**Hand-over note, customer visit**

The customer runs a robotics lab that teaches robots kitchen and household jobs by recording people doing them. It needs a dual-arm teleoperation station: two six-axis arms with two-finger grippers, three cameras, a control box and an emergency stop. Similar labs would take about 100 a year. It is a middle-priced product.

**Use**
- An operator stands behind the station and leads both arms with the lab's own headset controllers, which connect by network or USB-C. Both hands must work on one object in front of the middle.
- The software needs a close view of each hand and one of the whole work area. It is tied to one stereo camera: 82 x 23 x 23 mm, two M3 threads 45 mm apart in its back, USB-C.

**Targets**
- Reach from shoulder axis to tool flange: at least 550 mm.
- Rated load at each flange: 1.5 kg, gripper and camera included, held at full reach without a time limit.
- Every joint: at least 150°/s.
- Gripper: opens at least 60 mm, 40 N from each finger.
- Mass: under 20 kg in all.
- Bench: 750 mm high, screwed from underneath. What stands on it, cables included, fits a strip 1,100 x 350 mm.
- Supply: 24 V DC, 290 W at most. Dry indoor room.

**Safety**
- Emergency stop to IEC 60947-5-5, 0.6 to 1.7 m above the floor and within the operator's reach. Stop category 1 of IEC 60204-1.
- Without power the arms may sink but not drop, and a person must be able to push them away.
- Each arm knows its pose at switch-on, with no homing run.

**Our side**

We are a precision machining shop with a small assembly room. There is no money for moulds or casting dies at this volume.

# The design

## What the arm has to hold

The worst case is an arm stretched out level. Customers will read "1.5 kg" as what they can add to the gripper, so I size for 1.5 kg at the flange on top of gripper and camera.

With 285 mm from shoulder to elbow, 252 mm on to the wrist and 91 mm to the flange, reach is 628 mm. The load alone asks 1.5 x 9.81 x 0.628 = 9.2 N m of the shoulder. Arm, gripper and camera add about 15 N m by estimate, so the shoulder needs about 24 N m without end. The elbow needs about 11 N m and the wrist pitch about 2.5 N m.

## One plate, a mast, and a box beside them

Two separately clamped arms would have to be measured against each other after every move. One aluminium plate, 760 x 165 x 10 mm, keeps them 525 mm apart. It has 110 M5 threads on a 35 mm pitch, so feet, mast and fixtures all use one pattern.

The control box stands at the plate's right end, seen from the front. Behind the arms it would take the operator's place.

The overview camera needs height. A 40 x 40 mm slotted profile, 850 mm long, stands between the arms near the rear edge. The camera's pivot is 520 mm over the bench and its cradle tilts.

The emergency stop could go on the box, but that lies beyond the right arm and its front faces the work. On the back of the mast, a 300 N blow at 700 mm would put 300 x 0.7 = 210 N m on the foot. On top of the mast, the blow goes straight down the profile.

The emergency stop sets the mast's length. On a 750 mm profile the mushroom's top would be 842 mm over the bench, where the fingertips can just touch it. With the gripper open they end at most 768 mm from the shoulder axis. That is 133 + 768 = 901 mm over the bench, and 882 mm within 100 mm of the mast's middle. On 850 mm the mushroom's top is at 942 mm, which leaves 60 mm for a hand that hangs over its edge.

## Joints that a hand can push back

Strain-wave gears have almost no play. At 100 to 1, though, they would make the rotor feel (100/49)² = 4.2 times as heavy to a hand as 49 to 1 does. I choose two planetary stages in one ring gear. With an 18-tooth sun and a 108-tooth ring each stage gives 7 to 1, so 49 to 1 together.

| | J1 to J3 | J4 to J6 |
|---|---|---|
| Cartridge | 58 x 50 mm | 48 x 43.5 mm |
| Motor, continuous | 0.58 N m | 0.18 N m |
| Ratio | 49 | 28.4 |
| Output, continuous / peak | 26 / 36 N m | 4.5 / 8 N m |

The large output is 0.58 x 49 x 0.92 = 26 N m, against 24 at the shoulder and 11 at the elbow. J1 carries no weight on a level bench. Bringing about 1.4 kg m² to 180°/s in half a second takes 1.4 x 3.14 / 0.5 = 9 N m. J4 and J5 see about 2.5 N m of their 4.5. J6 sees 1.5 N m with 1.5 kg held 100 mm off its axis.

At peak each of the three output pins carries 36 / (3 x 0.0126) = 950 N. The pins stand proud of the flange and key the next link, so its screws only clamp.

A rod through the hollow suns carries a magnet from the output to the encoder on the driver board. No joint turns more than 308°, so one reading gives its pose at switch-on.

## Bearings where the arm tips

Each output runs in a crossed roller bearing. Pitch joints get a second bearing on the far side of a fork. J1 has no far side, so the shoulder also stands on a 45 x 65 mm needle thrust bearing. Its shim is ground to the gap gauged on each arm.

## Folding without a collision

With a straight upper arm and the forearm on the elbow's axis, the folded wrist would come 41 mm from the shoulder axis. The two barrels need 31 + 26 = 57 mm. A 32° crank near the elbow and a 22 mm forearm offset open this to 89 mm. Rubber pads on the upper arm's beam take the folded weight.

## Pieces for a machining shop

Links are 6061 aluminium, milled or turned, and anodised, which suits a dry indoor room. The upper arm is a pocketed beam with four screwed-on ears, because a one-piece fork could not be closed round the joints. The beam's pocket corners have radii of 5.2 mm for a 10 mm cutter.

Most covers are powder-printed PA12, which needs no mould; the arms' shells are painted. Suns and planets are hobbed from 16MnCr5 and hardened. The ring gears are 42CrMo4. The box is folded from 1.5 mm 5052 sheet.

Motors, bearings, finger rail, gripper motor, cameras, computer and emergency stop are bought.

## Gripper

One pinion of 7.2 mm pitch radius drives two racks, so the fingers stay centred. The motor's 0.6 N m gives 0.6 / 0.0072 / 2 = 42 N on each finger before friction. Each finger travels 35 mm on one shared rail.

## Wires through twelve joints

Wiring every motor back to the base takes eight wires for each joint, 32 of them across the shoulder's pitch axis. Instead each joint has its own driver on four wires: 24 V, ground and a CAN pair. One set runs from the base to J1, and another from the base to J2 and on from joint to joint. They cross the pitch joints through the hollow second bearings. The planetary cartridges leave no such way through J1 and the roll joints, so there the wires make braided loops outside. The wrist cameras' cables run outside too, tied to the covers.

## Stopping

The mushroom, the box's stop button and a pulled stop plug all open the same loop. The computer halts the arms under power. After 0.5 to 1 s two relays in series cut the supply, whatever the computer does. Releasing the mushroom starts nothing.

There are no brakes. Without power the drivers short their motor windings. By estimate the loaded shoulder then sinks at about 20°/s.

## Building and repairing it

1. Cartridges are built and closed on the bench.
2. J1 goes into the base, the base is screwed to the plate, then the shoulder and J2 go on.
3. The ears and beam close round J2 and the elbow, then the wrist follows.
4. Wires are laid while the links are open, and each link's covers follow.
5. The grippers go on, then mast, emergency stop and box complete the station.

For service the side strips peel off and uncover the shell screws. A cartridge comes out whole.

## Check against the brief

| Target | Verdict |
|---|---|
| Reach 550 mm | Met, 628 mm |
| 1.5 kg held at full reach | To be tested for heat; the torque suffices with the gripper included, about 24 - 0.6 x 9.81 x 0.628 = 20 of 26 N m. With gripper and camera on top, about 24 is too close for an estimate: the links' moments have to be summed first |
| 150°/s | Set to 180 to 225°/s; to be tested under load |
| Opening 60 mm | Met, 70 mm |
| 40 N per finger | Not shown: 42 N before friction leaves under 2 N for racks and carriages. Their loss has to be worked out, and a stronger motor or a smaller pinion chosen if it is more |
| Under 20 kg | Met, 16.5 kg by the mass budget |
| Strip 1,100 x 350 mm | Met on the bench, about 990 x 300 mm with cables; a folded arm overhangs the strip, its elbow reaching 315 mm behind its base axis, and the lab has yet to be asked whether that room is free |
| 24 V, 290 W | Met only because the controllers hold each arm to 5 A: with 1.7 A for the computer and 0.3 A for fans and loop, 288 W |
| Stop at 0.6 to 1.7 m | Met, 1.69 m, with a bought switch to IEC 60947-5-5; a bench over 758 mm would break it |
| Operator's reach to the stop | 23 mm inside the plate's rear edge; to be tried with operators at its height of 1.69 m |
| Stop category 1 | Designed in: a halt in 0.3 s, and the supply cut after 0.5 to 1 s; timing to be tested. The category sets only this sequence, but the loop that starts it still needs its second channel |
| Sink, not drop; push away by hand | To be tested |
| Pose at switch-on | Met for the six joints of each arm; the gripper's bought motor is to be tested |
| Both hands on one object, three views | Reach met: the middle is 263 mm from each arm; what the cameras see is to be tested |
| Camera fit, operator's link, screws from below | Met: M3 holes 45 mm apart, network and USB-C sockets, M5 threads right through the plate |
| Middle price | Not costed, nor is it shown that a small assembly room can build 100 a year with 12 cartridges in each; cost and hours have to be worked out before release |

I accept these weak spots, save the last three. Each of those misses a need or leaves a hazard, and must be changed and tried before release. The model doesn't have these changes yet: it still has the single-channel stop loop, grippers without the spring, and no safety-rated limit on the arms' space.
- A full 1.5 kg in the fingertips adds 1.5 x 9.81 x 0.136 = 2 N m. That uses up the margins of the shoulder and of the wrist pitch, so the fingers must be rated for less: the brief's 1.5 kg minus gripper and camera.
- A large joint has about 8 minutes of arc of play, which is 1.5 mm at the flange at full reach. The encoder sees it but cannot remove it.
- The large driver's transistors reach about 123 °C of 150 at rated torque, by estimate.
- A hand on the mushroom is out of the fingertips' reach, but the operator has to reach higher for it. A long knife or spoon in the fingers can still touch that hand, and the fingertips can still meet the operator's forearm behind the mast. There the controller remains the only guard. Either a safety-rated limit on the arms' space or a stop placed beyond their reach has to be worked out, and the lab asked which tools the fingers will hold.
- The stop loop is a single channel. A short between its two wires goes unnoticed, so the switch is tried at each start of work. The mushroom and the box's stop button both need two monitored channels. To be worked out are the power board's circuit, which has to compare the two and still drop the relays after 0.5 to 1 s, a stop button with two contacts, and the second channel's wires and pins.
- Without power the gripper holds by friction alone. A spring must keep the fingers closed on their load, yet let a hand pull them open; its force has to be worked out, and the motor will have to open against it.

design.py (build123d, millimetres) builds the pieces and their assembly, and ends with product, the parts list, where each made piece names the folder of its shop programs. Part 1 of 4:

FILE: design.py
"""Dual-arm teleoperation station: two six-axis arms with grippers, three cameras, a control box and an emergency stop."""

import math
from collections import defaultdict
from dataclasses import dataclass
from functools import cache

from build123d import *


# ---------------------------------------------------------------- axes
SHOULDER_Z = 123
UPPER_ARM = 285
UPPER_ARM_LEAN = 7.8  # the elbow stands off the beam's line
FOREARM = 251
FOREARM_OFFSET = 22
FOLD = 175  # forearm against upper arm at J3 = 0
WRIST = 91
FINGERTIP = 136
STROKE = 35  # of each finger
# Within these the controller also keeps the links off each other, the mast and the table: a folded arm cannot bend its wrist right down.
LIMITS = [(-154, 154), (0, 195), (-175, 0), (-102, 102), (-75, 75), (-120, 120)]
SPEEDS = [180, 195, 180, 225, 225, 225]
POSES = {"left": [22.2, 88.8, -58.5, -3, 28, -4], "right": [1, 0, 0, 0, 4, 0]}

# ---------------------------------------------------------------- screws; those of the arms go in with medium thread locker
PITCH = {2: 0.4, 2.5: 0.45, 3: 0.5, 4: 0.7, 5: 0.8, 8: 0.75, 12: 1}
CLEAR = {2: 2.2, 2.5: 2.7, 3: 3.2, 4: 4.3, 5: 5.5, 8: 9}
CAP_HEAD = {2: (3.8, 1.5), 2.5: (4.5, 2), 3: (5.5, 2.5), 4: (7, 3), 5: (8.5, 4)}  # across, key
BUTTON_HEAD = {2.5: (4.7, 1.4, 1.5), 3: (5.7, 1.65, 2), 5: (9.5, 2.75, 3)}  # across, high, key
SUNK_HEAD = 2.24  # times the thread, ISO 10642
LEAD_IN = 0.3
EDGE_BREAK = 0.5
PRESS = 0.02  # ground pins and bearings in reamed or bored seats
LIGHT_PRESS = 0.01  # miniature ball bearings of clearance MC5, and needle cups (N6)
PUSH_FIT = 0.02  # over dowels, and round pilots, ring gears and bearing rings that float
DOWEL, DOWEL_L = 3, 8
SLIP = 0.06
GLUE_GAP = 0.04
# Milled dogs and tongues slide into their slots. Their bare flanks take primer and a medium retaining compound that lets go for service;
# it fills this play, so that a reversing torque finds none
KEY_PLAY = 0.08


# ---------------------------------------------------------------- joint cartridges
@dataclass(frozen=True)
class Drive:
    """One size of joint. Along its axis z = 0 is the mounting face, and +z points to the output."""

    tag: str
    od: float
    length: float
    bolt_circle: float
    screw: float
    dowels: tuple  # angles of those that clock the case and take its torque
    hub: float  # bore of the crossed roller bearing
    hub_circle: float
    planet_teeth: int
    face: float  # width of the output stage's planets and their needle cups
    planet_bearing: tuple  # of the first stage: bore, outside, width
    pin: float  # of the output stage
    needle_od: float
    ring_od: float
    stack: float
    tooth: float  # of the stator
    bridge_x: float  # the driver's power stage
    phase_x: float  # where the motor's leads are soldered to the driver
    post: float  # carries the stator and takes its heat away
    board: float
    flange: float  # wall of the link that the cartridge is screwed to
    barrel: float  # outside of that link
    half: float  # half the barrel's length
    neck: float
    drop: float  # from the barrel's axis to the face of the cartridge that turns it
    sink: float  # how far a thrust bearing under the neck is let into the link before
    web: float  # radius between barrel and neck
    lead_angle: float  # where the driver's sockets point, about the barrel
    idler: tuple  # bore, outside, width
    plug: str
    torque: float  # N m of the motor without end
    amps: float  # in each phase at that torque
    rated: float  # N m at the output: torque x ratio x 0.92, rounded down
    peak: float

    @property
    def ring_teeth(self):
        return SUN_TEETH + 2 * self.planet_teeth

    @property
    def stage(self):
        return 1 + self.ring_teeth / SUN_TEETH

    @property
    def orbit(self):
        return MODULE * (SUN_TEETH + self.planet_teeth) / 2

    @property
    def head_z(self):
        return PLANET_Z - self.face - PLANET_FLOAT

    @property
    def carrier_z(self):
        return self.head_z - PIN_HEAD_T - END_PLAY

    @property
    def first_planet_z(self):
        return self.carrier_z - CARRIER_T - END_PLAY

    @property
    def shield_z(self):
        return self.first_planet_z - self.planet_bearing[2] - 2 * END_PLAY

    @property
    def back_z(self):
        return self.shield_z - SHIELD_T

    @property
    def split_z(self):
        return self.back_z + LAP

    @property
    def disc_z(self):
        return self.back_z - 2 * END_PLAY

    @property
    def post_z(self):
        return self.disc_z - DISC_HUB - 0.3

    @property
    def lip_z(self):
        return self.post_z - 2 * ROTOR_BEARING[2] - SPACER_L

    @property
    def magnet_z(self):
        return ENCODER_GAP + ENCODER_MAGNET[1] - self.length

    @property
    def rod(self):
        return math.floor(self.length - 3)

    @property
    def first_pin(self):
        return self.planet_bearing[0], round(CARRIER_T + END_PLAY / 2 + self.planet_bearing[2], 1)

    @property
    def iron_z(self):
        return self.disc_z - DISC_T - 0.5 - WINDING

    @property
    def motor_bore(self):
        return self.od - 2 * MOTOR_WALL

    @property
    def rotor(self):
        return self.motor_bore - 1

    @property
    def stator(self):
        return self.rotor - 2 * (YOKE_T + MAGNET_T + AIR_GAP)

    @property
    def well(self):
        return self.hub - 3 if self.pin > 3 else self.hub - 2

    @property
    def cap_h(self):
        return 2 * self.half - self.flange - self.length

    @property
    def board_screws(self):
        return [(0, way * (self.board / 2 - 3)) for way in (1, -1)]


# 49 to 1. Rated torque takes 9.4 A/mm2 and loses 11 W in the hot winding and 4.2 W in the driver's bridge. At the shoulder's 3 K/W the case
# stands 46 K over the room, and the bridge's junction 52 K over the case (2 K/W to its pad, 10.3 on through vias and heat pad): 123 C of 150.
LARGE = Drive("L", od=58, length=50, bolt_circle=52, screw=3, dowels=(0, 165), hub=35, hub_circle=20,
              planet_teeth=45, face=9, planet_bearing=(4, 9, 4), pin=6, needle_od=10, ring_od=46.5, stack=15, tooth=4, bridge_x=8.5, phase_x=16.6, post=15,
              board=45, flange=3, barrel=62, half=32, neck=68, drop=50.5, sink=4.5, web=5.2, lead_angle=-90, idler=(35, 44, 5),
              plug="XH", torque=0.58, amps=3.8, rated=26, peak=36)
# 28.4 to 1. Rated torque takes 9.6 A/mm2 and loses 4.7 W hot.
SMALL = Drive("S", od=48, length=43.5, bolt_circle=43, screw=2.5, dowels=(0,), hub=25, hub_circle=15,
              planet_teeth=30, face=6, planet_bearing=(3, 7, 3), pin=3, needle_od=6.5, ring_od=34.5, stack=10, tooth=3, bridge_x=6, phase_x=12.4, post=12,
              board=37, flange=2.5, barrel=52, half=27.5, neck=52, drop=37, sink=0, web=5.2, lead_angle=205, idler=(25, 32, 4),
              plug="PH", torque=0.18, amps=1.1, rated=4.5, peak=8)
DRIVES = [LARGE] * 3 + [SMALL] * 3
MODULE, SUN_TEETH = 0.4, 18
PRESSURE_ANGLE = 20
# Teeth and needles together leave a large joint 8 minutes of arc of play and a small one 10, which the output encoder sees.
BACKLASH = 0.01  # off each gear's teeth
NEEDLE_PLAY = 0.005  # 0.002 to 0.008: each cup is gauged in its planet, and takes a pin whose journal is ground to one of five grades, 0.005 apart
ROLLER_W, ROLLER_SECTION = 5, 5.5  # crossed roller bearings of the CRBT section
INNER_LAND, OUTER_LAND = 4, 7  # what bears on each of its rings, over its bore
PINCH = 0.1  # its rings stand proud of their seats by more than their width's tolerance, so that the screws clamp them
RETAINER_T = 2  # clamps the outer ring at the elbow, where no link's wall does
RING_Z = -6.5
KEYS, KEY_W, KEY_ROOT = (45, 135, 225, 315), 6, 1.1  # slots in the bearing housing, for the ring gear's keys and the motor housing's dogs
KEY_H, KEY_L, KEY_RELIEF, KEY_ROOM = 1.5, 4, 0.1, 0.3
DOG_L = 3.5  # the elbow's 36 N m presses them with 54 MPa
MOTOR_WALL, LAP = 2, 8  # the motor housing is a sleeve over the bearing housing
LAP_STEP = 0.2  # its milled room is so much narrower than its turned bore, so that the cutter leaves the fit alone
LAP_SCREWS, HEAD_BELOW = (0, 90, 180, 260), 0.2  # uneven, so that it goes on one way
END_PLAY = 0.2
HUB_BACK = RING_Z - END_PLAY
THRUST_PLATE_T, PLANET_FLOAT = 0.3, 0.05  # an output planet runs between a hard plate and the head of its pin
PLANET_Z = HUB_BACK - THRUST_PLATE_T - PLANET_FLOAT
PLANET_LAND = 3  # over the needle cup; it keeps the teeth off the plate
PIN_HEAD, PIN_HEAD_T = 2, 0.6  # over the needle cup, and thick
PIN_RELIEF = (0.2, 0.6)  # for the grinding wheel: off the diameter, and long
HUB_PROUD, PIN_PROUD, HUB_FLOOR = 2, 4.5, 5
HUB_SCREW_SPREAD = 22  # a pair of screws stands between each two pins
CARRIER_T, CARRIER_VENT = 2.4, 6.5
RING_LAND = 1.3  # what bears on a miniature bearing's inner ring, over its bore
SUN_LAND, SUN_LAND_H, SUN_GAP = 5, 0.2, 0.3  # a smooth land on each end of the second sun holds the first stage to 0.1 of float each way
SHIELD_T, SHIELD_RIM = 0.3, 2
DISC_T, DISC_HUB, DISC_RIM, DISC_VENT = 2, 3.5, 0.8, 6
YOKE_T, MAGNET_T, AIR_GAP = 1.6, 1.5, 0.4
SLOTS, POLES, WINDING = 12, 14, 1.5
ROTOR_BEARING, ROTOR_LIP = (4, 9, 4), 7.8  # 684
SPACER_L, OUTER_SPACER, INNER_SPACER = 4, (7.3, 8.9), (4.1, 5.7)  # between the rotor's bearings, and set in retaining compound with them
SHAFT_COLLAR = 5
REAR_WALL, BOARD_ROOM = 4.5, 2.5
HEAT_PAD, HEAT_PAD_T = (8, 10), 0.4  # right under the large driver's bridge, on a boss of the motor housing
ENCODER_MAGNET = (5, 2.5)  # a solid disc: 100 mT at the sensor
ENCODER_GAP = 2  # magnet to board
ROD, SUN_BORE = 2, 2.4  # a rod through both suns brings the output's angle to the driver
CUP_D, CUP_BORE, CUP_HUB, CUP_RIM = 6.8, 2.05, 2, 1.5  # centres the magnet on the rod
PHASE_PITCH = 2.5
SENSE_PITCH, SENSE_ANGLE = 1.4, 60  # leads of the stator's Hall sensors and thermistor
LEAD_WINDOWS = [(0, 4.5), (SENSE_ANGLE, 3.5)]  # angle and half width
BOARD_T = 1.6
GAP = 0.5  # between links that turn against each other
IDLER_FLOAT = 0.3  # behind an idler bearing, for the tolerances across the fork
BORE_PLAY = 0.2  # round a cartridge, filled with thermal paste
CAP_FLOOR = 1.5

# ---------------------------------------------------------------- base
FOOT, FOOT_T, FOOT_HOLES = 80, 6, 70
BASE_D = 72
J1_FACE = SHOULDER_Z - LARGE.drop
BASE_H = J1_FACE + LARGE.flange + LARGE.sink
# The shoulder stands on a needle thrust bearing and a fitted shim. With J1 in and its hub drawn up, the bearing's top is gauged from the crossed
# roller's inner ring, and the shoulder's seat from its boss; the shim is ground to the difference, 0.002 to 0.008 over: 0.3 to 1 kN of preload.
# Under 36 N m of tilt the needles take 1.5 kN at most, and the crossed roller bearing as much in tension: a static safety of 3.3
THRUST, THRUST_H, THRUST_WASHER = (45, 65), LARGE.sink + GAP, 1  # AXK 4565 between two AS 4565
SHIM_T, SHIM_BLANK = 0.8, 1  # 0.65 to 0.95 as fitted; the shoulder's sole is recessed by as much
TOWER_X, TOWER_HALF = -54, 24
BAY_W, BAY_Z, BAY_FLOOR = 30, (12, 72), -32  # behind the panel
CELLAR_H, CELLAR_X = 34, -50  # room for the controller
LID_D, LID_T, LID_SCREW_R = 76, 2, 33
CONTROLLER_Z, CONTROLLER_D = 5, 56
CONTROLLER_SCREWS = [(22, 0), (-16, 17), (-16, -17)]
PANEL_W, PANEL_H, PANEL_T = 42, 68, 3
PANEL_Z = sum(BAY_Z) / 2
PANEL_SCREWS = [(y, z) for y in (-18, 18) for z in (-27, 27)]
SOCKET_UP, OUTLET_UP = 0, 21  # from the panel's middle
SOCKET_HOLE = 12.2
GROMMET_D, GROMMET_BARB, GROMMET_SQUEEZE = 6, 6.8, 0.08
GROMMETS = {"Panel grommet": (3.8, 3), "Neck grommet": (3.8, 18.4), "Wrist grommet": (3.2, 2.5),  # bore and wall
            "Link grommet": (3.2, 4.9), "Tool grommet": (3.2, 6.7)}
CLIP_L, CLIP_T, CLIPS = 5, 0.55, {"Cable clip S": 2.3, "Cable clip L": 2.8, "Camera cable clip": 3.2, "Stop cable clip": 4.6}
TIE_L, TIE_W, TIE_BRIDGE = 11, 4.4, 3  # the bridges that the wrist camera's cable is tied to
NECK_LEAD_Y, NECK_LEAD_Z = 13, -37.5

# ---------------------------------------------------------------- upper arm
ELBOW_X = UPPER_ARM * math.cos(math.radians(UPPER_ARM_LEAN))
ELBOW_Z = -UPPER_ARM * math.sin(math.radians(UPPER_ARM_LEAN))
CRANK = 32
CRANK_L = -ELBOW_Z / math.sin(math.radians(CRANK))
KINK_X = ELBOW_X - CRANK_L * math.cos(math.radians(CRANK))
ELBOW_END = Pos(ELBOW_X, 0, ELBOW_Z) * Rot(0, 180 + CRANK, 0)  # its x runs back along the crank
FORK_R, FORK_HALF, FORK_X = 31.5, 44, 38
WAIST_HALF, WAIST_T, WAIST_X = 20, 30, 61
CROTCH_X = 33.5
SHELL_T, SHELL_EDGE = 1.5, 2.5
EAR_IN, EAR_OUT, EAR_R = LARGE.half + GAP, 38.5, 29.5
EAR_END, TONGUE_W, TONGUE_T = 59, 16, 5
EAR_SCREWS, EAR_SEAT, EAR_COUNTERBORE = (39.5, 49.5), 17, 7.6
CLIP_X = 28  # cable clips on the ears
ELBOW_MOTOR_Y = 33.8  # rear face of the J3 cartridge
BEAM_HALF, BEAM_T, BEAM_WEB, BEAM_FLANGE = 13, 25, 8, 2.5  # the web takes J1's torque when the arm stands upright
BEAM_POCKETS = [(63, 93), (99, 139), (142, 182), (188, 214)]  # the last is a window
SHELL_SCREWS = [(96, -4), (185, -4)]
REST_PAD = (6, 14, 1.5)  # the folded arm rests on one at each end of the beam
SHOULDER_REST, ELBOW_REST = (30, LARGE.barrel / 2 + 1.5), (39, -1)  # x and z in the upper arm, and in the forearm
CAP_R, CAP_T, CAP_SCREW_R = 28.8, 1.3, 25.6
STRIP_T = 1
ARM_STRIP = (72, 210, 15)  # from, to, wide
FORK_COVER_T, FORK_COVER_SUNK, FORK_COVER_SPAN, FORK_COVER_RIM = 1, 0.4, (20, 68), 3.2
CROTCH_BLEND = 6  # at the shoulder
CAP_DIMPLE = 7
ARM_TIES = {"high": (185, 10.2), "low": (120, 10.2)}  # on the left shell

# ---------------------------------------------------------------- forearm
ELBOW_BORE, ELBOW_OD = 59.2, 62.4
ELBOW_MOUTH = 30.5  # the barrel's open end stands back under its cover, so that a cutter reaches its floor
ELBOW_SKIN_R, APRON_BORE, APRON_END = 32.9, 2 * FORK_R + 0.5, -11  # the shells slide off sideways, outside the fork
ELBOW_PANEL, ELBOW_PANEL_W, ELBOW_PANEL_T = (97, 140), 54, 0.6  # sunk in the elbow's cover, between two angles
J3_FACE = LARGE.length - ELBOW_MOTOR_Y
ELBOW_FLOOR = J3_FACE + RETAINER_T + GAP
WELL_CLIP_R, WELL_OUTLET_ANGLE, WELL_OUTLET_Y = 11, 30, 25  # where the lead leaves the elbow's idler
FORE_END = 141
FORE_HALF, FORE_WEB, FORE_FLANGE = 7, 5, 3.8
FORE_TOP, FORE_BELLY = 36, (0, 9)  # belly at the elbow and at the wrist
FORE_FAN, FORE_WIDE = (15, 42), (16, 13.5)
FORE_BEAM_Z = (5.5, 12, 32)  # underside at both ends, top
FORE_ROOT_HALF, FORE_ROOT = 17, (35, 9)  # a rib along the barrel spreads the beam's load over its thin wall: x and z of its crest
FORE_SCREWS = [(62, 23), (118, 25)]
FORE_STRIP = (52, 132, 13)
FORE_TIE = (45, 9.4)  # on the left shell, from the strip's start
CONE_L, CONE_SPIGOT, CONE_FLOOR, CONE_SCREW_Z = 9, 7, 6, 5.5
CONE_KEY = 2  # the beam's end sits this deep, and tight, in the cone
CONE_LEAD_Y = -9.5
ROLL_OD, ROLL_BORE, ROLL_GROOVE = 54, 49.6, (-5, -6.1)
J4_FACE = FOREARM - SMALL.drop
ROLL_L = J4_FACE - FORE_END - CONE_L
LOOP_ANGLE = 45  # of the J4 lead's outlet from the top
LEAD_HOLE = 5.5
LEAD_ROOM = 4  # leads leave a driver this far behind the cartridge
TEACH_Z, TEACH_D = -52, 8
BEZEL = (19, 16, 2.5)

# ---------------------------------------------------------------- wrist
J6_FACE = 83.5
YOKE_X, YOKE_END, YOKE_D, TOOL_OD = 28, 56, 61, 55
WRIST_EAR_IN, WRIST_EAR_OUT, WRIST_EAR_R = SMALL.half + GAP, 33, 21.5
WRIST_EAR_END, WRIST_EAR_TIP = 51, 13
WRIST_EAR_SCREWS = [(x, z) for x in (34, 46) for z in (-9, 9)]
# Two dowels locate the drive ear and take J5's torque: 440 N each at its peak. The idler ear has 0.3 of float each way
# under flat-seated screws, which are tightened once its bearing has centred it
WRIST_EAR_DOWELS = [(40, z) for z in (-9, 9)]
WRIST_EAR_HOLE, WRIST_EAR_COUNTERBORE, WRIST_EAR_SEAT = 3.1, 5.6, 31
YOKE_SCOOP, YOKE_SCOOP_W, YOKE_SCOOP_T = 50, 15, 0.6  # round the upper screw of the yoke's lid
COVER_T, DRIVE_COVER_Y, IDLER_COVER_Y = 1.2, 34.5, 37.7
YOKE_LID_D, YOKE_LID_SCREW_X = SMALL.od + BORE_PLAY / 2, 32
WRIST_CLIP_X = 21
FLANGE_D, FLANGE_CIRCLE = 50, 37
FLANGE_DOWEL = [(FLANGE_CIRCLE / 2, 0)]

# ---------------------------------------------------------------- gripper, along the tool from the flange
GRIP_D, GRIP_BORE, GRIP_L, GRIP_FLOOR = 53, 44, 41, 3.5
GRIP_SCREWS = [(x, y) for x in (-23.4, 23.4) for y in (-6.3, 6.3)]
GRIP_LEAD_Z = 8
GRIP_MOTOR_D, GRIP_MOTOR_L, GRIP_MOTOR_Z, GRIP_MOTOR_CIRCLE = 43, 32.5, 44.5, 35
GRIP_SHAFT, GRIP_FLAT = 6, 2.5
CROSS_L, CROSS_HALF, CROSS_TIP, CROSS_TOP, CROSS_HEEL = 145, 20, 11.5, 62, 50
CROSS_STEP = 0.5  # along both flanks
RACK_FLOOR, RAIL_Z = 48, 55
RACK_MODULE, PINION_TEETH = 0.8, 18  # 0.6 N m gives 40 N on each finger
PINION_R, RACK_PITCH = RACK_MODULE * PINION_TEETH / 2, math.pi * RACK_MODULE
RACK_Z, RACK_T, RACK_BACK, RACK_SPAN = 48.5, 6, 16.3, (-39, 17)
# Shoulders set the mesh: the motor sits in a pilot, the rail against lips, each finger against its carriage's flank and each rack against a lip
# of its finger. Together they stray by 0.12 at most, and the backlash allows 0.14
RACK_BACKLASH = 0.05  # off the teeth of pinion and rack each
RAIL_LIP, RAIL_LIP_SPAN, RAIL_ROOM, RACK_LIP = 1.4, (11, 49), 0.15, 1.5
RACK_SCREWS, RACK_COUNTERBORE = [(12.7, y) for y in (4, 13)], (5, 2.7)
RAIL_W, RAIL_H, RAIL_L, RAIL_SCREWS = 9, 6.5, 128, (-60, -40, 40, 60)  # MGN9
SLIDER_W, SLIDER_L, SLIDER_H, SLIDER_Y, SLIDER_THREAD = 20, 29, 10, 15, 3  # MGN9C
SLIDER_SCREWS = [(x, SLIDER_Y + y) for x in (-7.5, 7.5) for y in (-5, 5)]
FINGER_Z = RAIL_Z + SLIDER_H
FINGER_W, FINGER_HALF, FINGER_TIP, FINGER_SOLE = 30, 17.5, 6.5, 5
FINGER_POCKET, FINGER_WEB, FINGER_ACCESS = 11, 6.5, 6.8
FINGER_SCALLOP, FINGER_SCALLOP_D = (17, 112), 20  # ends the pocket's walls 1 thick, where the screws' access holes run out through the flanks
PAD_T, PAD_L = 1.5, 40
CAMERA = (82, 23, 23)
CAMERA_SCREWS = 45
CAMERA_VENT, CAMERA_VENTS, CAMERA_VENT_PITCH, CAMERA_VENT_Z = (8.5, 1.6), 6, 10, 4.5
CAMERA_AT, CAMERA_TILT = (-77, 18), 20  # middle of its back, off the tool's axis and along it
SADDLE_Z, SADDLE_W, SADDLE_T, MOUNT_T = 3, 13, 3, 4
TIE_ANGLE = 115  # where the camera's cable is tied to the saddle

# ---------------------------------------------------------------- station
PLATE = (760, 165, 10)
GRID, COLUMNS, ROWS = 35, 22, 5
ARM_X = {"left": -7.5 * GRID, "right": 7.5 * GRID}
MAST, MAST_L, MAST_Y = 40, 850, 60  # its length keeps a hand on the emergency stop above the fingertips' reach
MAST_R, MAST_CORE = 4, 6.8
CORE_SCREW, CORE_PITCH, CORE_THREAD = 8, 1.25, 20  # the core is tapped at the top
SLOT_W, SLOT_LIP = 8.2, 4.3  # slot 8
BLOCK_L, BLOCK_W, BLOCK_T, BLOCK_H, BLOCK_WALL = 42, 48, 16, 44, 6
BLOCK_Y, BLOCK_SCREW_Z, BLOCK_COUNTERBORE, BLOCK_SEAT = 1.5 * GRID, 32, 9.5, 11
POSTS = [(-9.5 * GRID, GRID), (-3.5 * GRID, GRID), (2.5 * GRID, GRID)]
POST_FOOT, POST_FOOT_T, POST_ROD, POST_H, POST_STUD, POST_RELIEF = 22, 6, 10, 50, 9, 1.6
POST_CORE, POST_CORNERS = 3.8, 30
HEAD_Z, HEAD_REACH, HEAD_TILT = 520, 24, 75  # pivot of the mast camera, and how far it looks down
HEAD_LIMITS = (-34, 116.5)
SPRING_WASHER = (3.2, 7, 0.6)  # keeps the tilt clamped as the nylon creeps; drawn pressed flat
HEAD_HALF, HEAD_T, HEAD_SCREWS = 27, 5, (19, -11)
CRADLE_REACH, CRADLE_OFF = 20, 8.5
CRADLE_NOTCH = (14, 5, 2)
TAPE_PITCH = 120
# The emergency stop stands on the mast, in front of the operator, so that a blow on it goes straight down the profile
ESTOP_FOOT, ESTOP_FOOT_R, ESTOP_FOOT_T, ESTOP_HOLES = 72, 6, 5, 58
ESTOP_SCREWS = [(x * ESTOP_HOLES / 2, y * ESTOP_HOLES / 2) for x in (-1, 1) for y in (-1, 1)]
ESTOP_D, ESTOP_H = 60, 48  # the yellow ground
ESTOP_COLLAR, ESTOP_COLLAR_H, ESTOP_STROKE = 30, 8, 4
MUSHROOM_D, MUSHROOM_H, MUSHROOM_STEM, MUSHROOM_FLANGE = 40, 14, 22, (25, 2)
GLAND_D, GLAND_L, GLAND_Z = 15, 14, 20
TOP_PLATE_T, TOP_PLATE_RIM, TOP_PLATE_PLAY = 8, 3, 0.3  # between its two recesses; their rim, and their play a side
MAST_RECESS, ESTOP_RECESS = 2, 2
STOP_CLIP_X, STOP_CLIPS = 10, [770, *range(670, 0, -TAPE_PITCH)]  # down the back of the mast; a folded arm's elbow passes between the lowest two
BOX = (215, 158, 76)
BOX_AT, BOX_FOOT = (502, -26), 3
SHEET, BEND_R, SHEET_GAP = 1.5, 1.5, 0.3
FAN, FAN_T, FAN_HOLES, FAN_Z = 40, 10, 32, 52
FANS = [-81, -27, 27, 81]
BUTTON_NAMES, BUTTONS, BUTTON_D = ["Start button", "Stop button"], [(71, 22), (91, 22)], 12
TAB_L, TAB_H, LID_SCREWS = 90, 18, [(-36, 11), (36, 11)]
BOX_SOCKETS = [(30, 45), (58, 45), (86, 45)]  # left arm, right arm, supply
STOP_SOCKET = (86, 20)  # for the emergency stop
LINK_AT, LINK_SOCKET, LINK_SCREWS = (-94, 11), (14, 28, 14), [(0, 17), (0, 24)]  # the headset's USB-C socket, behind the front slot
COMPUTER, COMPUTER_AT = (100, 90, 36), (-45, 31)
COMPUTER_SCREWS = [(x, y) for x in (-40, 40) for y in (-32, 32)]
USB_PORTS, NETWORK_PORT, SCREEN_PORT, LINK_PORT, USB_Z = (-18, 0, 18), 38, -38, 0, 20
POWER_BOARD, POWER_AT, STANDOFF = (84, 96), (54, 5), 8
POWER_SCREWS = [(x, y) for x in (-37, 37) for y in (-43, 43)]


# ================================================================ features
def polar(r, angle):
    return r * math.cos(math.radians(angle)), r * math.sin(math.radians(angle))


def circle_of(d, count, first=0):
    return [polar(d / 2, first + 360 * k / count) for k in range(count)]


def shifted(spots, by):
    return [(x + by[0], y + by[1]) for x, y in spots]


def dowels(s, turn=0):
    return [polar(s.bolt_circle / 2, angle + turn) for angle in s.dowels]


def from_below(spots):
    return [(x, -y) for x, y in spots]


def mounts(s, turn=0):
    return circle_of(s.bolt_circle, 4, 45 + turn)


def hub_screws(s):
    return [spot for way in (1, -1) for spot in circle_of(s.hub_circle, 3, 60 + way * HUB_SCREW_SPREAD)]


def pins(s):
    return circle_of(2 * s.orbit, 3)


def top(z):
    return Plane.XY.offset(z)


def under(z):
    """Looks down; its y runs backwards."""
    return Plane((0, 0, z), (1, 0, 0), (0, 0, -1))


def near(y):
    """Looks toward -y from that far on the -y side; its axes are x and z."""
    return Plane.XZ.offset(y)


def far(y):
    """Looks toward +y; its axes are x and -z."""
    return Plane((0, y, 0), (1, 0, 0), (0, 1, 0))


def radial(r, angle, z):
    """Looks outward from the z axis."""
    return Plane((*polar(r, angle), z), (0, 0, 1), (*polar(1, angle), 0))


def outline(*corners):
    """A polygon of (x, y) or (x, y, radius) corners."""
    with BuildSketch() as sketch:
        Polygon(*[c[:2] for c in corners], align=None)
        for x, y, r in (c for c in corners if len(c) > 2):
            fillet(sketch.vertices().sort_by_distance((x, y, 0))[0], r)
    return sketch.sketch


def both_sides(*corners):
    """The corners, and their mirror images about the x axis."""
    return [(x, -y, *r) for x, y, *r in corners] + list(corners[::-1])


def oblong(x0, x1, y0, y1, r=0):
    return outline(*[(x, y, r) if r else (x, y) for x, y in ((x0, y0), (x1, y0), (x1, y1), (x0, y1))])


def touch(r, x, y):
    """Where a line from (x, y) touches the upper side of a circle about the origin."""
    way = 1 if x > 0 else -1
    return polar(r, math.degrees(math.atan2(y, x) + way * math.acos(r / math.hypot(x, y))))


def teardrop(r, x, half, corner=0):
    """A circle with tangents that run to a straight end at x."""
    with BuildSketch() as sketch:
        Circle(r)
        add(outline(*both_sides(touch(r, x, half), (x, half, corner) if corner else (x, half))))
    return sketch.sketch


def disc(d, bore=0):
    with BuildSketch() as sketch:
        Circle(d / 2)
        if bore:
            Circle(bore / 2, mode=Mode.SUBTRACT)
    return sketch.sketch


def pad(plane, sketch, height, mode=Mode.ADD):
    """Extrudes a sketch from a plane; a negative height goes in."""
    return extrude(plane * sketch, abs(height), dir=plane.z_dir * math.copysign(1, height), mode=mode)


def pocket(plane, sketch, depth):
    pad(plane, sketch, -depth, Mode.SUBTRACT)


def spun(profile):
    """The solid of an (r, z) profile."""
    return Solid.revolve(Face(Wire.make_polygon([(r, 0, z) for r, z in profile])), 360, Axis.Z)


def turn(*profile):
    """Revolves (diameter, z) or (diameter, z, chamfer) corners about z."""
    with BuildSketch() as section:
        Polygon(*[(c[0] / 2, c[1]) for c in profile], align=None)
        for d, z, size in (c for c in profile if len(c) > 2):
            chamfer(section.vertices().sort_by_distance((d / 2, z, 0))[0], size)
    revolve(Plane.XZ * section.sketch, Axis.Z)


def bores(plane, spots, profile):
    tool = spun([(0, profile[0][1]), *profile, (0, profile[-1][1])])
    add([plane.location * Pos(x, y) * tool for x, y in spots], mode=Mode.SUBTRACT)


def holes(plane, spots, d, depth):
    bores(plane, spots, [(d / 2, 0), (d / 2, -depth)])


def seat(plane, d, depth):
    """A bore with its lead-in."""
    bores(plane, [(0, 0)], [(d / 2 + LEAD_IN, 0), (d / 2, -LEAD_IN), (d / 2, -depth)])


def tapped(plane, spots, m, depth):
    """Blind threads, drilled three pitches deeper."""
    core = (m - PITCH[m]) / 2
    bores(plane, spots, [(m / 2, 0), (m / 2, -depth), (core, -depth), (core, -depth - 3 * PITCH[m])])


def sunk(plane, spots, m, depth, below=0):
    """Clearance holes for countersunk heads."""
    head, r = SUNK_HEAD * m / 2 + below, CLEAR[m] / 2
    bores(plane, spots, [(head, 0), (r, r - head), (r, -depth)])


def dowel_seats(plane, spots, depth):
    """Reamed for a press fit, and drilled 1 deeper."""
    r, core = (DOWEL - PRESS) / 2, (DOWEL - 0.2) / 2
    bores(plane, spots, [(r, 0), (r, -depth), (core, -depth), (core, -depth - 1)])


@cache
def gear(module, teeth, thinner=BACKLASH, addendum=1.0, dedendum=1.25):
    """Involute outline with a tooth on +x."""
    pitch, alpha = module * teeth / 2, math.radians(PRESSURE_ANGLE)
    base, root, tip = pitch * math.cos(alpha), pitch - dedendum * module, pitch + addendum * module
    foot = max(base, root)

    def flank(r, tooth, side):
        roll = math.acos(min(base / r, 1))
        half = (math.pi * module / 2 - thinner) / (2 * pitch) + math.tan(alpha) - alpha - math.tan(roll) + roll
        return polar(r, 360 * tooth / teeth + side * math.degrees(half))

    edges = []
    for k in range(teeth):
        for side in (-1, 1):
            edges.append(Edge.make_three_point_arc(*(flank(r, k, side) for r in (foot, (foot + tip) / 2, tip))))
            if root < foot:
                edges.append(Edge.make_line(flank(root, k, side), flank(foot, k, side)))
        edges.append(Edge.make_line(flank(tip, k, -1), flank(tip, k, 1)))
        edges.append(Edge.make_line(flank(root, k, 1), flank(root, k + 1, -1)))
    return Face(Wire.combine(edges)[0])


def output_mount(s, face):
    """The boss by which a link sits on a cartridge's output hub and clamps its bearing's inner ring."""
    pad(face, disc(s.hub + INNER_LAND), s.flange + GAP)
    seat(Plane(face.origin, face.x_dir, -face.z_dir), s.hub + SLIP, HUB_PROUD)
    holes(face.offset(HUB_FLOOR), hub_screws(s), CLEAR[s.screw], HUB_FLOOR)
    holes(face.offset(HUB_FLOOR), pins(s), s.pin + PUSH_FIT, HUB_FLOOR)


def front_wall(s, face, turned, below=0):
    """The holes of the wall that a cartridge is screwed and dowelled to; it clamps the bearing's outer ring."""
    holes(face.offset(s.flange), [(0, 0)], s.hub + OUTER_LAND, s.flange)
    sunk(face.offset(s.flange), mounts(s, turned), s.screw, s.flange, below)
    holes(face.offset(s.flange), dowels(s, turned), DOWEL + PUSH_FIT, s.flange)


def tie_bridge(crown):
    """Printed on a wall, for a cable tie of 2.5; the cable lies on its crown, along x."""
    pad(crown, oblong(-TIE_L / 2, TIE_L / 2, -TIE_W / 2, TIE_W / 2, 1), -TIE_BRIDGE - 1)
    pocket(crown.offset(-TIE_BRIDGE / 2), oblong(-2, 2, -TIE_W, TIE_W), TIE_BRIDGE / 2 - 0.1)


def idler_stub(s, plane):
    """The hollow stub that carries an idler bearing against a shoulder."""
    r, end = s.idler[0] / 2, GAP + s.idler[2]
    add(plane * spun([(0, 0), (r + 1.2, 0), (r + 1.2, GAP), (r, GAP), (r, end - LEAD_IN), (r - LEAD_IN, end), (0, end)]))


def idler_seat(s, plane, depth):
    seat(plane, s.idler[1] + PUSH_FIT, s.idler[2] + IDLER_FLOAT)
    holes(plane, [(0, 0)], s.idler[1] - 2.5, depth)


# ================================================================ standard parts
def key_socket(z, key, depth):
    with BuildSketch() as hexagon:
        RegularPolygon(key / 2, 6, major_radius=False)
    pocket(top(z), hexagon.sketch, depth)


def make_cap_screw(m, length):
    head, key = CAP_HEAD[m]
    with BuildPart() as part:
        turn((0, -length), (m, -length, 0.12 * m), (m, 0), (head, 0), (head, m, 0.1 * m), (0, m))
        key_socket(m, key, 0.55 * m)
    return part.part


def make_sunk_screw(m, length):
    head = SUNK_HEAD * m
    with BuildPart() as part:
        turn((0, -length), (m, -length, 0.1 * m), (m, (m - head) / 2), (head, 0), (0, 0))
        key_socket(0, {2: 1.3, 2.5: 1.5, 3: 2, 8: 5}[m], 0.44 * m)
    return part.part


def make_button_screw(m, length):
    head, high, key = BUTTON_HEAD[m]
    with BuildPart() as part:
        turn((0, -length), (m, -length, 0.12 * m), (m, 0), (head, 0), (head, high), (0, high))
        fillet(part.edges().group_by(Axis.Z)[-1], 0.85 * high)
        key_socket(high, key, 0.6 * high)
    return part.part


def make_dowel(d, length):
    with BuildPart() as part:
        turn((0, 0), (d, 0, d / 10), (d, length, d / 10), (0, length))
    return part.part


def make_sleeve(bore, od, z0, z1, edge=0):
    with BuildPart() as part:
        turn(*[(d, z, edge) if edge else (d, z) for d, z in ((bore, z0), (od, z0), (od, z1), (bore, z1))])
    return part.part


def make_inner_ring(bore, od, width):
    return make_sleeve(bore, bore + 0.32 * (od - bore), 0, width, 0.15)


def make_outer_ring(bore, od, width):
    return make_sleeve(bore + 0.32 * (od - bore) + 0.2, od, 0, width, 0.15)


def make_roller_inner(s):
    return make_sleeve(s.hub, s.hub + ROLLER_SECTION - 0.1, -ROLLER_W, 0, 0.2)


def make_roller_outer(s):
    return make_sleeve(s.hub + ROLLER_SECTION + 0.1, s.hub + 2 * ROLLER_SECTION, -ROLLER_W, 0, 0.2)


def make_needle_cup(s):
    return make_sleeve(s.pin + NEEDLE_PLAY, s.needle_od, -s.face, 0)


def make_grommet(bore, wall):
    """Lines the whole hole, and catches behind it."""
    shank = GROMMET_D + GROMMET_SQUEEZE
    with BuildPart() as part:
        turn((bore, -wall - 0.8), (GROMMET_D - 0.6, -wall - 0.8), (GROMMET_BARB, -wall), (shank, -wall), (shank, 0), (8.5, 0), (8.5, 1.5, 0.6), (bore, 1.5))
    return part.part


def make_cable_clip(d):
    """Self-adhesive; the cable runs along x."""
    with BuildPart() as part:
        with BuildSketch(Plane.YZ.offset(-CLIP_L / 2)):
            add(oblong(-d / 2 - 2.5, d / 2 + 2.5, 0, CLIP_T + 0.3))
            with Locations((0, CLIP_T + d / 2)):
                Circle(d / 2 + CLIP_T)
                Circle(d / 2, mode=Mode.SUBTRACT)
        extrude(amount=CLIP_L)
    return part.part


def make_panel_socket():
    """M12 socket with an M12 x 1 fixing thread."""
    with BuildPart() as part:
        turn((0, -7), (9, -7), (9, -6.5), (12, -6.5), (12, 0), (16, 0), (16, 3, 0.5), (12, 3), (12, 12), (0, 12))
    return part.part


def make_panel_nut():
    with BuildPart() as part:
        with BuildSketch():
            RegularPolygon(7.5, 6, major_radius=False)
            Circle(6, mode=Mode.SUBTRACT)
        extrude(amount=3)
    return part.part


def make_lock_nut():
    with BuildPart() as part:
        with BuildSketch():
            RegularPolygon(2.75, 6, major_radius=False)
        extrude(amount=2.4)
        pad(top(0), disc(5.2), 4)
        holes(top(4), [(0, 0)], 3, 4)
    return part.part


def make_round_plug():
    with BuildPart() as part:
        turn((12, 0), (17, 0, 0.8), (17, 11, 0.8), (14, 11), (14, 26), (9, 32), (0, 32), (0, 8), (12, 8))
    return part.part


def make_push_button(d, behind):
    with BuildPart() as part:
        turn((0, -behind), (d, -behind), (d, 0), (d * 4 / 3, 0), (d * 4 / 3, 1.5, 0.6), (d * 0.7, 1.5), (d * 0.7, 0.6), (0, 0.6))
    return part.part


def make_slot_nut():
    with BuildPart() as part:
        pad(top(0), oblong(-6.5, 6.5, -10, 10, 1), -4)
        pad(top(0), oblong(-3.9, 3.9, -10, 10), 2)
        holes(top(2), [(0, 0)], 5, 6)
    return part.part


ESTOP_GLAND = radial(ESTOP_D / 2 + GLAND_L, 90, GLAND_Z)


def make_emergency_stop_case():
    flange, thick = MUSHROOM_FLANGE
    mouth, floor = ESTOP_H + ESTOP_COLLAR_H, ESTOP_H - thick - ESTOP_STROKE - GAP
    with BuildPart() as part:
        with BuildSketch():
            RectangleRounded(ESTOP_FOOT, ESTOP_FOOT, ESTOP_FOOT_R)
        extrude(amount=ESTOP_FOOT_T)
        turn((0, 0), (ESTOP_D, 0), (ESTOP_D, ESTOP_H, 1.5), (ESTOP_COLLAR, ESTOP_H), (ESTOP_COLLAR, mouth, EDGE_BREAK), (0, mouth))
        bores(top(0), [(0, 0)], [(MUSHROOM_STEM / 2, mouth), (MUSHROOM_STEM / 2, ESTOP_H), (flange / 2 + GAP, ESTOP_H), (flange / 2 + GAP, floor)])
        add(ESTOP_GLAND * spun([(0, 0), (GLAND_D / 2 - 3, 0), (GLAND_D / 2, -3), (GLAND_D / 2, -GLAND_L - 2), (0, -GLAND_L - 2)]))
        holes(top(ESTOP_FOOT_T), ESTOP_SCREWS, CLEAR[4], ESTOP_FOOT_T)
    return part.part


def make_emergency_stop_mushroom():
    """Drawn released, in its case's coordinates."""
    (flange, thick), stem = MUSHROOM_FLANGE, MUSHROOM_STEM - 0.2
    neck = ESTOP_H + ESTOP_COLLAR_H + ESTOP_STROKE
    with BuildPart() as part:
        turn((0, ESTOP_H - thick), (flange, ESTOP_H - thick), (flange, ESTOP_H), (stem, ESTOP_H), (stem, neck),
             (MUSHROOM_D, neck, 1), (MUSHROOM_D, neck + MUSHROOM_H), (0, neck + MUSHROOM_H))
        fillet(part.edges().group_by(Axis.Z)[-1], MUSHROOM_H / 2)
    return part.part


def make_foot():
    with BuildPart() as part:
        turn((0, 0), (10, 0), (8.4, -BOX_FOOT), (0, -BOX_FOOT))
    return part.part


def make_clinch_nut():
    with BuildPart() as part:
        turn((3, -0.9), (4.2, -0.9), (4.2, 0), (6.3, 0), (6.3, 1.5), (3, 1.5))
    return part.part


# ================================================================ joint cartridge
def lap_face(s, d, angle):
    return radial(d / 2, angle, s.back_z + LAP / 2)


def spokes(width):
    with BuildSketch() as sketch:
        for angle in KEYS:
            add(Rot(0, 0, angle) * oblong(0, LARGE.od, -width / 2, width / 2))
    return sketch.sketch


def keyed(d, width, root):
    """A circle with four keys that run on outward."""
    with BuildSketch() as sketch:
        Circle(d / 2)
        add(spokes(width))
        fillet([v for v in sketch.vertices() if math.hypot(v.X, v.Y) < d and abs(v.Y) > 1], root)
    return sketch.sketch


def slot_floor(s):
    return (s.split_z + DOG_L if s is LARGE else s.shield_z + KEY_L) + KEY_ROOM


def make_bearing_housing(s):
    lip, bore = s.hub + OUTER_LAND, s.hub + 2 * ROLLER_SECTION - PRESS
    spigot, recess = s.motor_bore - PUSH_FIT, s.ring_od + 2 * SHIELD_RIM
    with BuildPart() as part:
        turn((bore, -PINCH, LEAD_IN), (s.od, -PINCH, LEAD_IN), (s.od, s.split_z), (spigot, s.split_z), (spigot, s.back_z, LEAD_IN),
             (recess, s.back_z), (recess, s.shield_z), (s.ring_od, s.shield_z), (s.ring_od, RING_Z), (lip, RING_Z), (lip, -ROLLER_W), (bore, -ROLLER_W))
        pocket(under(s.back_z), keyed(s.ring_od, KEY_W, KEY_ROOT + KEY_RELIEF), slot_floor(s) - s.back_z)
        tapped(top(0), mounts(s), s.screw, 7)
        dowel_seats(top(0), dowels(s), DOWEL_L + GAP - s.flange)
        for angle in LAP_SCREWS:
            holes(lap_face(s, spigot, angle), [(0, 0)], 2.5, 6)
    return part.part


def make_bearing_retainer():
    with BuildPart() as part:
        pad(top(0), disc(LARGE.od, LARGE.hub + OUTER_LAND), RETAINER_T)
        sunk(top(RETAINER_T), mounts(LARGE), LARGE.screw, RETAINER_T)
    return part.part


def ring_bore(s):
    """The room inside the ring gear's teeth; a tooth stands on +x."""
    return Rot(0, 0, 180 / s.ring_teeth) * gear(MODULE, s.ring_teeth, -BACKLASH, 1.25, 0.85)


def ring_blank(s):
    bore, outside, collar, step = MODULE * (s.ring_teeth - 2.5), s.ring_od - PUSH_FIT, s.ring_od + 2 * KEY_H, s.shield_z + KEY_L
    with BuildPart() as part:
        turn((bore, RING_Z), (outside, RING_Z, LEAD_IN), (outside, step), (collar, step, LEAD_IN), (collar, s.shield_z), (bore, s.shield_z))
    return part.part


def make_ring_gear(s):
    """Both stages run in it. It slides into the bearing housing, so that its thin rim keeps its size, and is set in retaining compound
    on a mandrel that centres its teeth. Its four keys alone bear the peak torque, at 63 MPa."""
    with BuildPart() as part:
        add(ring_blank(s))
        with BuildSketch() as between:
            Circle(s.od / 2)
            add(keyed(s.ring_od - KEY_RELIEF, KEY_W - GLUE_GAP, KEY_ROOT), mode=Mode.SUBTRACT)
        pocket(under(s.shield_z), between.sketch, KEY_L + KEY_ROOM)
        pocket(top(RING_Z), ring_bore(s), RING_Z - s.shield_z)
    return part.part


def make_output_carrier(s):
    with BuildPart() as part:
        turn((0, HUB_PROUD - PINCH), (s.hub, HUB_PROUD - PINCH, LEAD_IN), (s.hub, -ROLLER_W), (s.hub + INNER_LAND, -ROLLER_W),
             (s.hub + INNER_LAND, HUB_BACK, LEAD_IN), (0, HUB_BACK))
        holes(top(HUB_PROUD), pins(s), s.pin - PRESS, HUB_PROUD - HUB_BACK)
        holes(top(HUB_PROUD), hub_screws(s), s.screw, HUB_PROUD - HUB_BACK)
        holes(top(HUB_PROUD), [(0, 0)], ROD + PUSH_FIT, HUB_PROUD - HUB_BACK)
    return part.part


def make_thrust_plate(s):
    """Of hardened strip. It lies on the output carrier's back, turns with its pins, and takes the thrust of the planets and the second sun."""
    with BuildPart() as part:
        pad(top(0), disc(s.hub + INNER_LAND, SUN_BORE), THRUST_PLATE_T)
        holes(top(THRUST_PLATE_T), pins(s), s.pin + BORE_PLAY, THRUST_PLATE_T)
    return part.part


def make_output_pin(s):
    """Its origin is under its head. It is pressed in down to an anvil that leaves the planet its float."""
    head, length = s.needle_od + PIN_HEAD, PIN_PROUD - s.head_z
    neck, run_out = s.pin - PIN_RELIEF[0], PIN_RELIEF[1]
    with BuildPart() as part:
        turn((0, -PIN_HEAD_T), (head, -PIN_HEAD_T), (head, 0), (neck, 0), (neck, run_out), (s.pin, run_out), (s.pin, length, LEAD_IN), (0, length))
    return part.part


def planet_wheel(teeth, bore, width, land=0):
    with BuildPart() as part:
        pad(top(-land), gear(MODULE, teeth), land - width)
        if land:
            pad(top(0), disc(round(bore + PLANET_LAND, 1)), -land)
        seat(top(0), bore, width)
    return part.part


def make_first_planet(s):
    _, outside, width = s.planet_bearing
    return planet_wheel(s.planet_teeth, outside - LIGHT_PRESS, width)


def make_planet(s):
    return planet_wheel(s.planet_teeth, s.needle_od - LIGHT_PRESS, s.face, END_PLAY)


def second_sun_ends(s):
    """Of its teeth."""
    return s.carrier_z - CARRIER_T, HUB_BACK - THRUST_PLATE_T - SUN_GAP


def make_second_sun(s):
    """Its teeth run on into the first carrier as a spline."""
    tail, nose = second_sun_ends(s)
    length = nose - tail + 2 * SUN_LAND_H
    with BuildPart() as part:
        pad(top(tail), gear(MODULE, SUN_TEETH), nose - tail)
        pad(top(tail - SUN_LAND_H), disc(SUN_LAND), length)
        holes(top(nose + SUN_LAND_H), [(0, 0)], SUN_BORE, length)
    return part.part

def spline_bore():
    """Tight on the flanks and the tips of the sun's teeth."""
    return gear(MODULE, SUN_TEETH, BACKLASH + PRESS, 1 - PRESS / 2 / MODULE, 0.5)


def make_first_carrier(s):
    """The planets' inner rings are pressed home on its three lands."""
    pin, back = s.planet_bearing[0], s.carrier_z - CARRIER_T
    with BuildPart() as part:
        pad(top(s.carrier_z), disc(2 * s.orbit + pin + 4), -CARRIER_T)
        for spot in pins(s):
            pad(top(back), Pos(spot) * disc(pin + RING_LAND), -END_PLAY)
        pocket(top(s.carrier_z), spline_bore(), CARRIER_T)
        holes(top(s.carrier_z), pins(s), pin - PRESS, CARRIER_T + END_PLAY)
        holes(top(s.carrier_z), circle_of(1.65 * s.orbit, 3, 60), CARRIER_VENT, CARRIER_T)
    return part.part


def make_grease_shield(s):
    with BuildPart() as part:
        pad(top(0), disc(s.ring_od + 2 * SHIELD_RIM - 0.3, MODULE * (SUN_TEETH + 2) + 1), SHIELD_T)
    return part.part


def sun_shaft_steps(s):
    """Ends of the teeth and of the journal."""
    return s.carrier_z - CARRIER_T - SUN_GAP, s.disc_z - DISC_HUB, s.post_z, s.lip_z


def make_sun_shaft(s):
    """Its teeth run on through the rotor disc as a spline."""
    nose, collar, shoulder, tail = sun_shaft_steps(s)
    journal = ROTOR_BEARING[0]
    with BuildPart() as part:
        turn((0, collar), (SHAFT_COLLAR, collar), (SHAFT_COLLAR, shoulder), (journal, shoulder), (journal, tail, LEAD_IN), (0, tail))
        pad(top(collar), gear(MODULE, SUN_TEETH), nose - collar)
        holes(top(nose), [(0, 0)], SUN_BORE, nose - tail)
    return part.part


def make_spacer(bore, od):
    return make_sleeve(bore, od, 0, SPACER_L)


def make_magnet_cup():
    """Its origin is the rod's end, on which the magnet lies."""
    bore, recess = CUP_BORE, ENCODER_MAGNET[0] + GLUE_GAP
    with BuildPart() as part:
        turn((bore, 0), (bore, CUP_HUB), (CUP_D, CUP_HUB), (CUP_D, -CUP_RIM), (recess, -CUP_RIM, LEAD_IN), (recess, 0))
    return part.part


def make_encoder_magnet():
    with BuildPart() as part:
        pad(top(0), disc(ENCODER_MAGNET[0]), ENCODER_MAGNET[1])
    return part.part


def make_rotor_disc(s):
    step = s.rotor - 2 * YOKE_T - SLIP
    with BuildPart() as part:
        turn((0, 0), (s.rotor, 0), (s.rotor, -DISC_RIM), (step, -DISC_RIM), (step, -DISC_T, LEAD_IN), (12, -DISC_T), (12, -DISC_HUB), (0, -DISC_HUB))
        pocket(top(0), spline_bore(), DISC_HUB)
        holes(top(0), circle_of(0.6 * s.rotor, 6), DISC_VENT, DISC_T)
    return part.part


def make_magnet_ring(s):
    end = s.iron_z - s.stack
    inside = s.rotor - 2 * YOKE_T
    with BuildPart() as part:
        pad(top(end), disc(s.rotor, inside), s.disc_z - DISC_RIM - end)
        with BuildSketch(top(end)):
            add(disc(inside + YOKE_T, inside - 2 * MAGNET_T))
            with PolarLocations(inside / 2, POLES):
                Rectangle(6, 1.5, mode=Mode.SUBTRACT)
        extrude(amount=s.stack)
    return part.part


def make_stator(s):
    r, back = s.stator / 2, s.post / 2 + 2
    with BuildPart() as part:
        with BuildSketch(top(s.iron_z)):
            add(disc(s.stator, s.stator - 2))
            with PolarLocations(r, SLOTS, 180 / SLOTS):
                Rectangle(4, 1.4, mode=Mode.SUBTRACT)
            add(disc(2 * back, s.post + GLUE_GAP))
            with PolarLocations((r + back) / 2 - 0.5, SLOTS):
                Rectangle(r - back, s.tooth)
        extrude(amount=-s.stack)
        with BuildSketch(top(s.iron_z + WINDING)):
            with PolarLocations(0.76 * r, SLOTS):
                Rectangle(0.28 * r, 0.31 * r)
        extrude(amount=-s.stack - 2 * WINDING)
    return part.part


def dogs(s):
    """They stand on the sleeve's rim, outside its lead-in."""
    with BuildPart() as part:
        with BuildSketch(top(s.split_z)):
            add(disc(s.od, s.motor_bore + 2 * LEAD_IN))
            add(spokes(KEY_W - KEY_PLAY), mode=Mode.INTERSECT)
        extrude(amount=DOG_L)
        chamfer(part.edges().group_by(Axis.Z)[-1].filter_by(GeomType.LINE), LEAD_IN)
    return part.part


def make_motor_housing(s):
    floor, iron_end = REAR_WALL - s.length, s.iron_z - s.stack
    bearing = ROTOR_BEARING[1] - LIGHT_PRESS
    with BuildPart() as part:
        turn((s.motor_bore, s.split_z, LEAD_IN), (s.od, s.split_z), (s.od, -s.length, LEAD_IN), (ROTOR_LIP, -s.length), (ROTOR_LIP, s.lip_z),
             (bearing, s.lip_z), (bearing, s.post_z, LEAD_IN), (s.post, s.post_z), (s.post, iron_end), (s.post + 2, iron_end),
             (s.post + 2, floor), (s.motor_bore - LAP_STEP, floor), (s.motor_bore - LAP_STEP, s.post_z), (s.motor_bore, s.post_z))
        with BuildSketch() as room:  # for the parts under the driver, between its bosses
            Circle(s.board / 2 - 0.6)
            with Locations(s.board_screws):
                Circle(2.8, mode=Mode.SUBTRACT)
            fillet([v for v in room.vertices() if abs(v.Y) > s.board / 2 - 2], 1.6)
        pocket(under(-s.length), room.sketch, BOARD_ROOM)
        if s is LARGE:
            add(dogs(s))
            pad(top(BOARD_ROOM - s.length), heat_pad_outline(), HEAT_PAD_T - BOARD_ROOM)
            dowel_seats(under(-s.length), from_below(dowels(s)), DOWEL_L / 2)
        for angle, half in LEAD_WINDOWS:
            pocket(top(floor), Rot(0, 0, angle) * oblong(s.phase_x - 1, s.phase_x + 5, -half, half, 1.6), REAR_WALL)
        for angle in LAP_SCREWS:
            sunk(lap_face(s, s.od, angle), [(0, 0)], 2.5, MOTOR_WALL + 1, HEAD_BELOW)
        tapped(under(-s.length), mounts(s), s.screw, 7.5)
        holes(under(-s.length), s.board_screws, 2, REAR_WALL)
    return part.part


def heat_pad_outline():
    length, width = HEAT_PAD
    return Pos(LARGE.bridge_x, 0) * oblong(-length / 2, length / 2, -width / 2, width / 2)


def make_heat_pad():
    """Squeezed from 0.5 mm between the driver and the motor housing."""
    with BuildPart() as part:
        pad(top(0), heat_pad_outline(), -HEAT_PAD_T)
    return part.part


def make_driver_board(s):
    with BuildPart() as part:
        pad(top(0), disc(s.board), BOARD_T)
        holes(top(BOARD_T), s.board_screws, CLEAR[2], BOARD_T)
        for angle, half in LEAD_WINDOWS:
            pocket(top(BOARD_T), Rot(0, 0, -angle) * oblong(s.phase_x + 2, s.board, -half, half, 1), BOARD_T)
    return part.part


# ================================================================ base
PANEL = Plane((TOWER_X, 0, PANEL_Z), (0, -1, 0), (-1, 0, 0))


def keyhole(d, x, half, corner):
    """A circle with a tongue that reaches back to x."""
    with BuildSketch() as sketch:
        Circle(d / 2)
        add(oblong(x, 0, -half, half, corner))
        fillet([v for v in sketch.vertices() if abs(abs(v.Y) - half) < 0.01 and v.X > -d / 2], corner)
    return sketch.sketch


def lid_screws():
    return circle_of(2 * LID_SCREW_R, 4, 45)


def make_base():
    with BuildPart() as part:
        with BuildSketch() as foot:
            RectangleRounded(FOOT, FOOT, 3)
            add(teardrop(BASE_D / 2, TOWER_X, TOWER_HALF, 3))
            fillet([v for v in foot.vertices() if abs(v.X + FOOT / 2) < 0.01 and abs(v.Y) < FOOT_HOLES / 2], 5.2)
        extrude(amount=FOOT_T)
        pad(top(0), teardrop(BASE_D / 2, TOWER_X, TOWER_HALF, 3), BASE_H)
        holes(top(FOOT_T), circle_of(FOOT_HOLES * math.sqrt(2), 4, 45), CLEAR[5], FOOT_T)
        holes(under(0), [(0, 0)], LARGE.od + BORE_PLAY, J1_FACE)
        pocket(under(0), oblong(CELLAR_X, 0, -BAY_W / 2, BAY_W / 2, 5.2), CELLAR_H)
        pocket(under(0), keyhole(LID_D - 1, CELLAR_X - 2, BAY_W / 2 + 2, 5.2), LID_T)
        pocket(PANEL, oblong(-BAY_W / 2, BAY_W / 2, BAY_Z[0] - PANEL_Z, BAY_Z[1] - PANEL_Z, 5.2), BAY_FLOOR - TOWER_X)
        seat(top(BASE_H), THRUST[1] + BORE_PLAY, LARGE.sink)
        front_wall(LARGE, top(J1_FACE), 180, HEAD_BELOW)
        tapped(under(LID_T), lid_screws(), 2.5, 5)
        tapped(PANEL, PANEL_SCREWS, 2.5, 6)
    return part.part


def make_thrust_shim():
    """Sets the thrust bearing, and backs its thin washer over the screws' countersinks."""
    return make_sleeve(THRUST[0] + GAP, THRUST[1] - BORE_PLAY, 0, SHIM_T)


def make_base_lid():
    with BuildPart() as part:
        pad(top(0), keyhole(LID_D - 1.4, CELLAR_X - 1.8, BAY_W / 2 + 1.8, 5.2), LID_T)
        with BuildSketch():
            with Locations(CONTROLLER_SCREWS):
                Circle(2.8)
        extrude(amount=CONTROLLER_Z)
        holes(top(CONTROLLER_Z), CONTROLLER_SCREWS, 2.5, CONTROLLER_Z)
        sunk(under(0), lid_screws(), 2.5, LID_T)
    return part.part


def make_controller_board():
    with BuildPart() as part:
        pad(top(0), keyhole(CONTROLLER_D, CELLAR_X + 0.7, BAY_W / 2 - 0.7, 4.5), BOARD_T)
        holes(top(BOARD_T), CONTROLLER_SCREWS, CLEAR[2.5], BOARD_T)
    return part.part


def make_base_panel():
    with BuildPart() as part:
        pad(top(0), oblong(-PANEL_W / 2, PANEL_W / 2, -PANEL_H / 2, PANEL_H / 2, 3), PANEL_T)
        holes(top(PANEL_T), PANEL_SCREWS, CLEAR[2.5], PANEL_T)
        holes(top(PANEL_T), [(0, SOCKET_UP)], SOCKET_HOLE, PANEL_T)
        holes(top(PANEL_T), [(0, OUTLET_UP)], GROMMET_D, PANEL_T)
    return part.part


# ================================================================ shoulder and wrist housings
NECK_INLET = radial(LARGE.neck / 2, 180, NECK_LEAD_Z)


def barrel_on_neck(s):
    """A barrel along y for one cartridge, on a round neck that the cartridge before it turns."""
    r, sole = s.barrel / 2, s.flange + s.sink + GAP - s.drop
    deck = -r - 1.5
    web_x = math.sqrt((r + s.web) ** 2 - (deck + s.web) ** 2)
    with BuildSketch() as side:
        Polygon((-web_x, deck), (web_x, deck), (web_x, deck + s.web), (0, 0), (-web_x, deck + s.web), align=None)
        with Locations((web_x, deck + s.web), (-web_x, deck + s.web)):
            Circle(s.web, mode=Mode.SUBTRACT)
        Circle(r)
    pad(near(s.half), side.sketch, -2 * s.half)
    pad(top(sole), disc(s.neck), deck - sole)
    pocket(under(sole), disc(2 * s.neck, s.neck), deck - sole + 1.2)
    seat(far(s.half), s.od + BORE_PLAY, 2 * s.half - s.flange)
    front_wall(s, near(s.half - s.flange), s.lead_angle)
    if s.sink:
        pilot = THRUST[0] - BORE_PLAY
        turn((0, sole), (pilot, sole), (pilot, sole - s.sink, LEAD_IN), (0, sole - s.sink))
        pocket(under(sole), disc(THRUST[1] + GAP, pilot), SHIM_T)
    output_mount(s, top(-s.drop))
    holes(top(r), [(0, 0)], s.well, r + s.drop - HUB_FLOOR)  # a driver reaches the hub's screws through the top
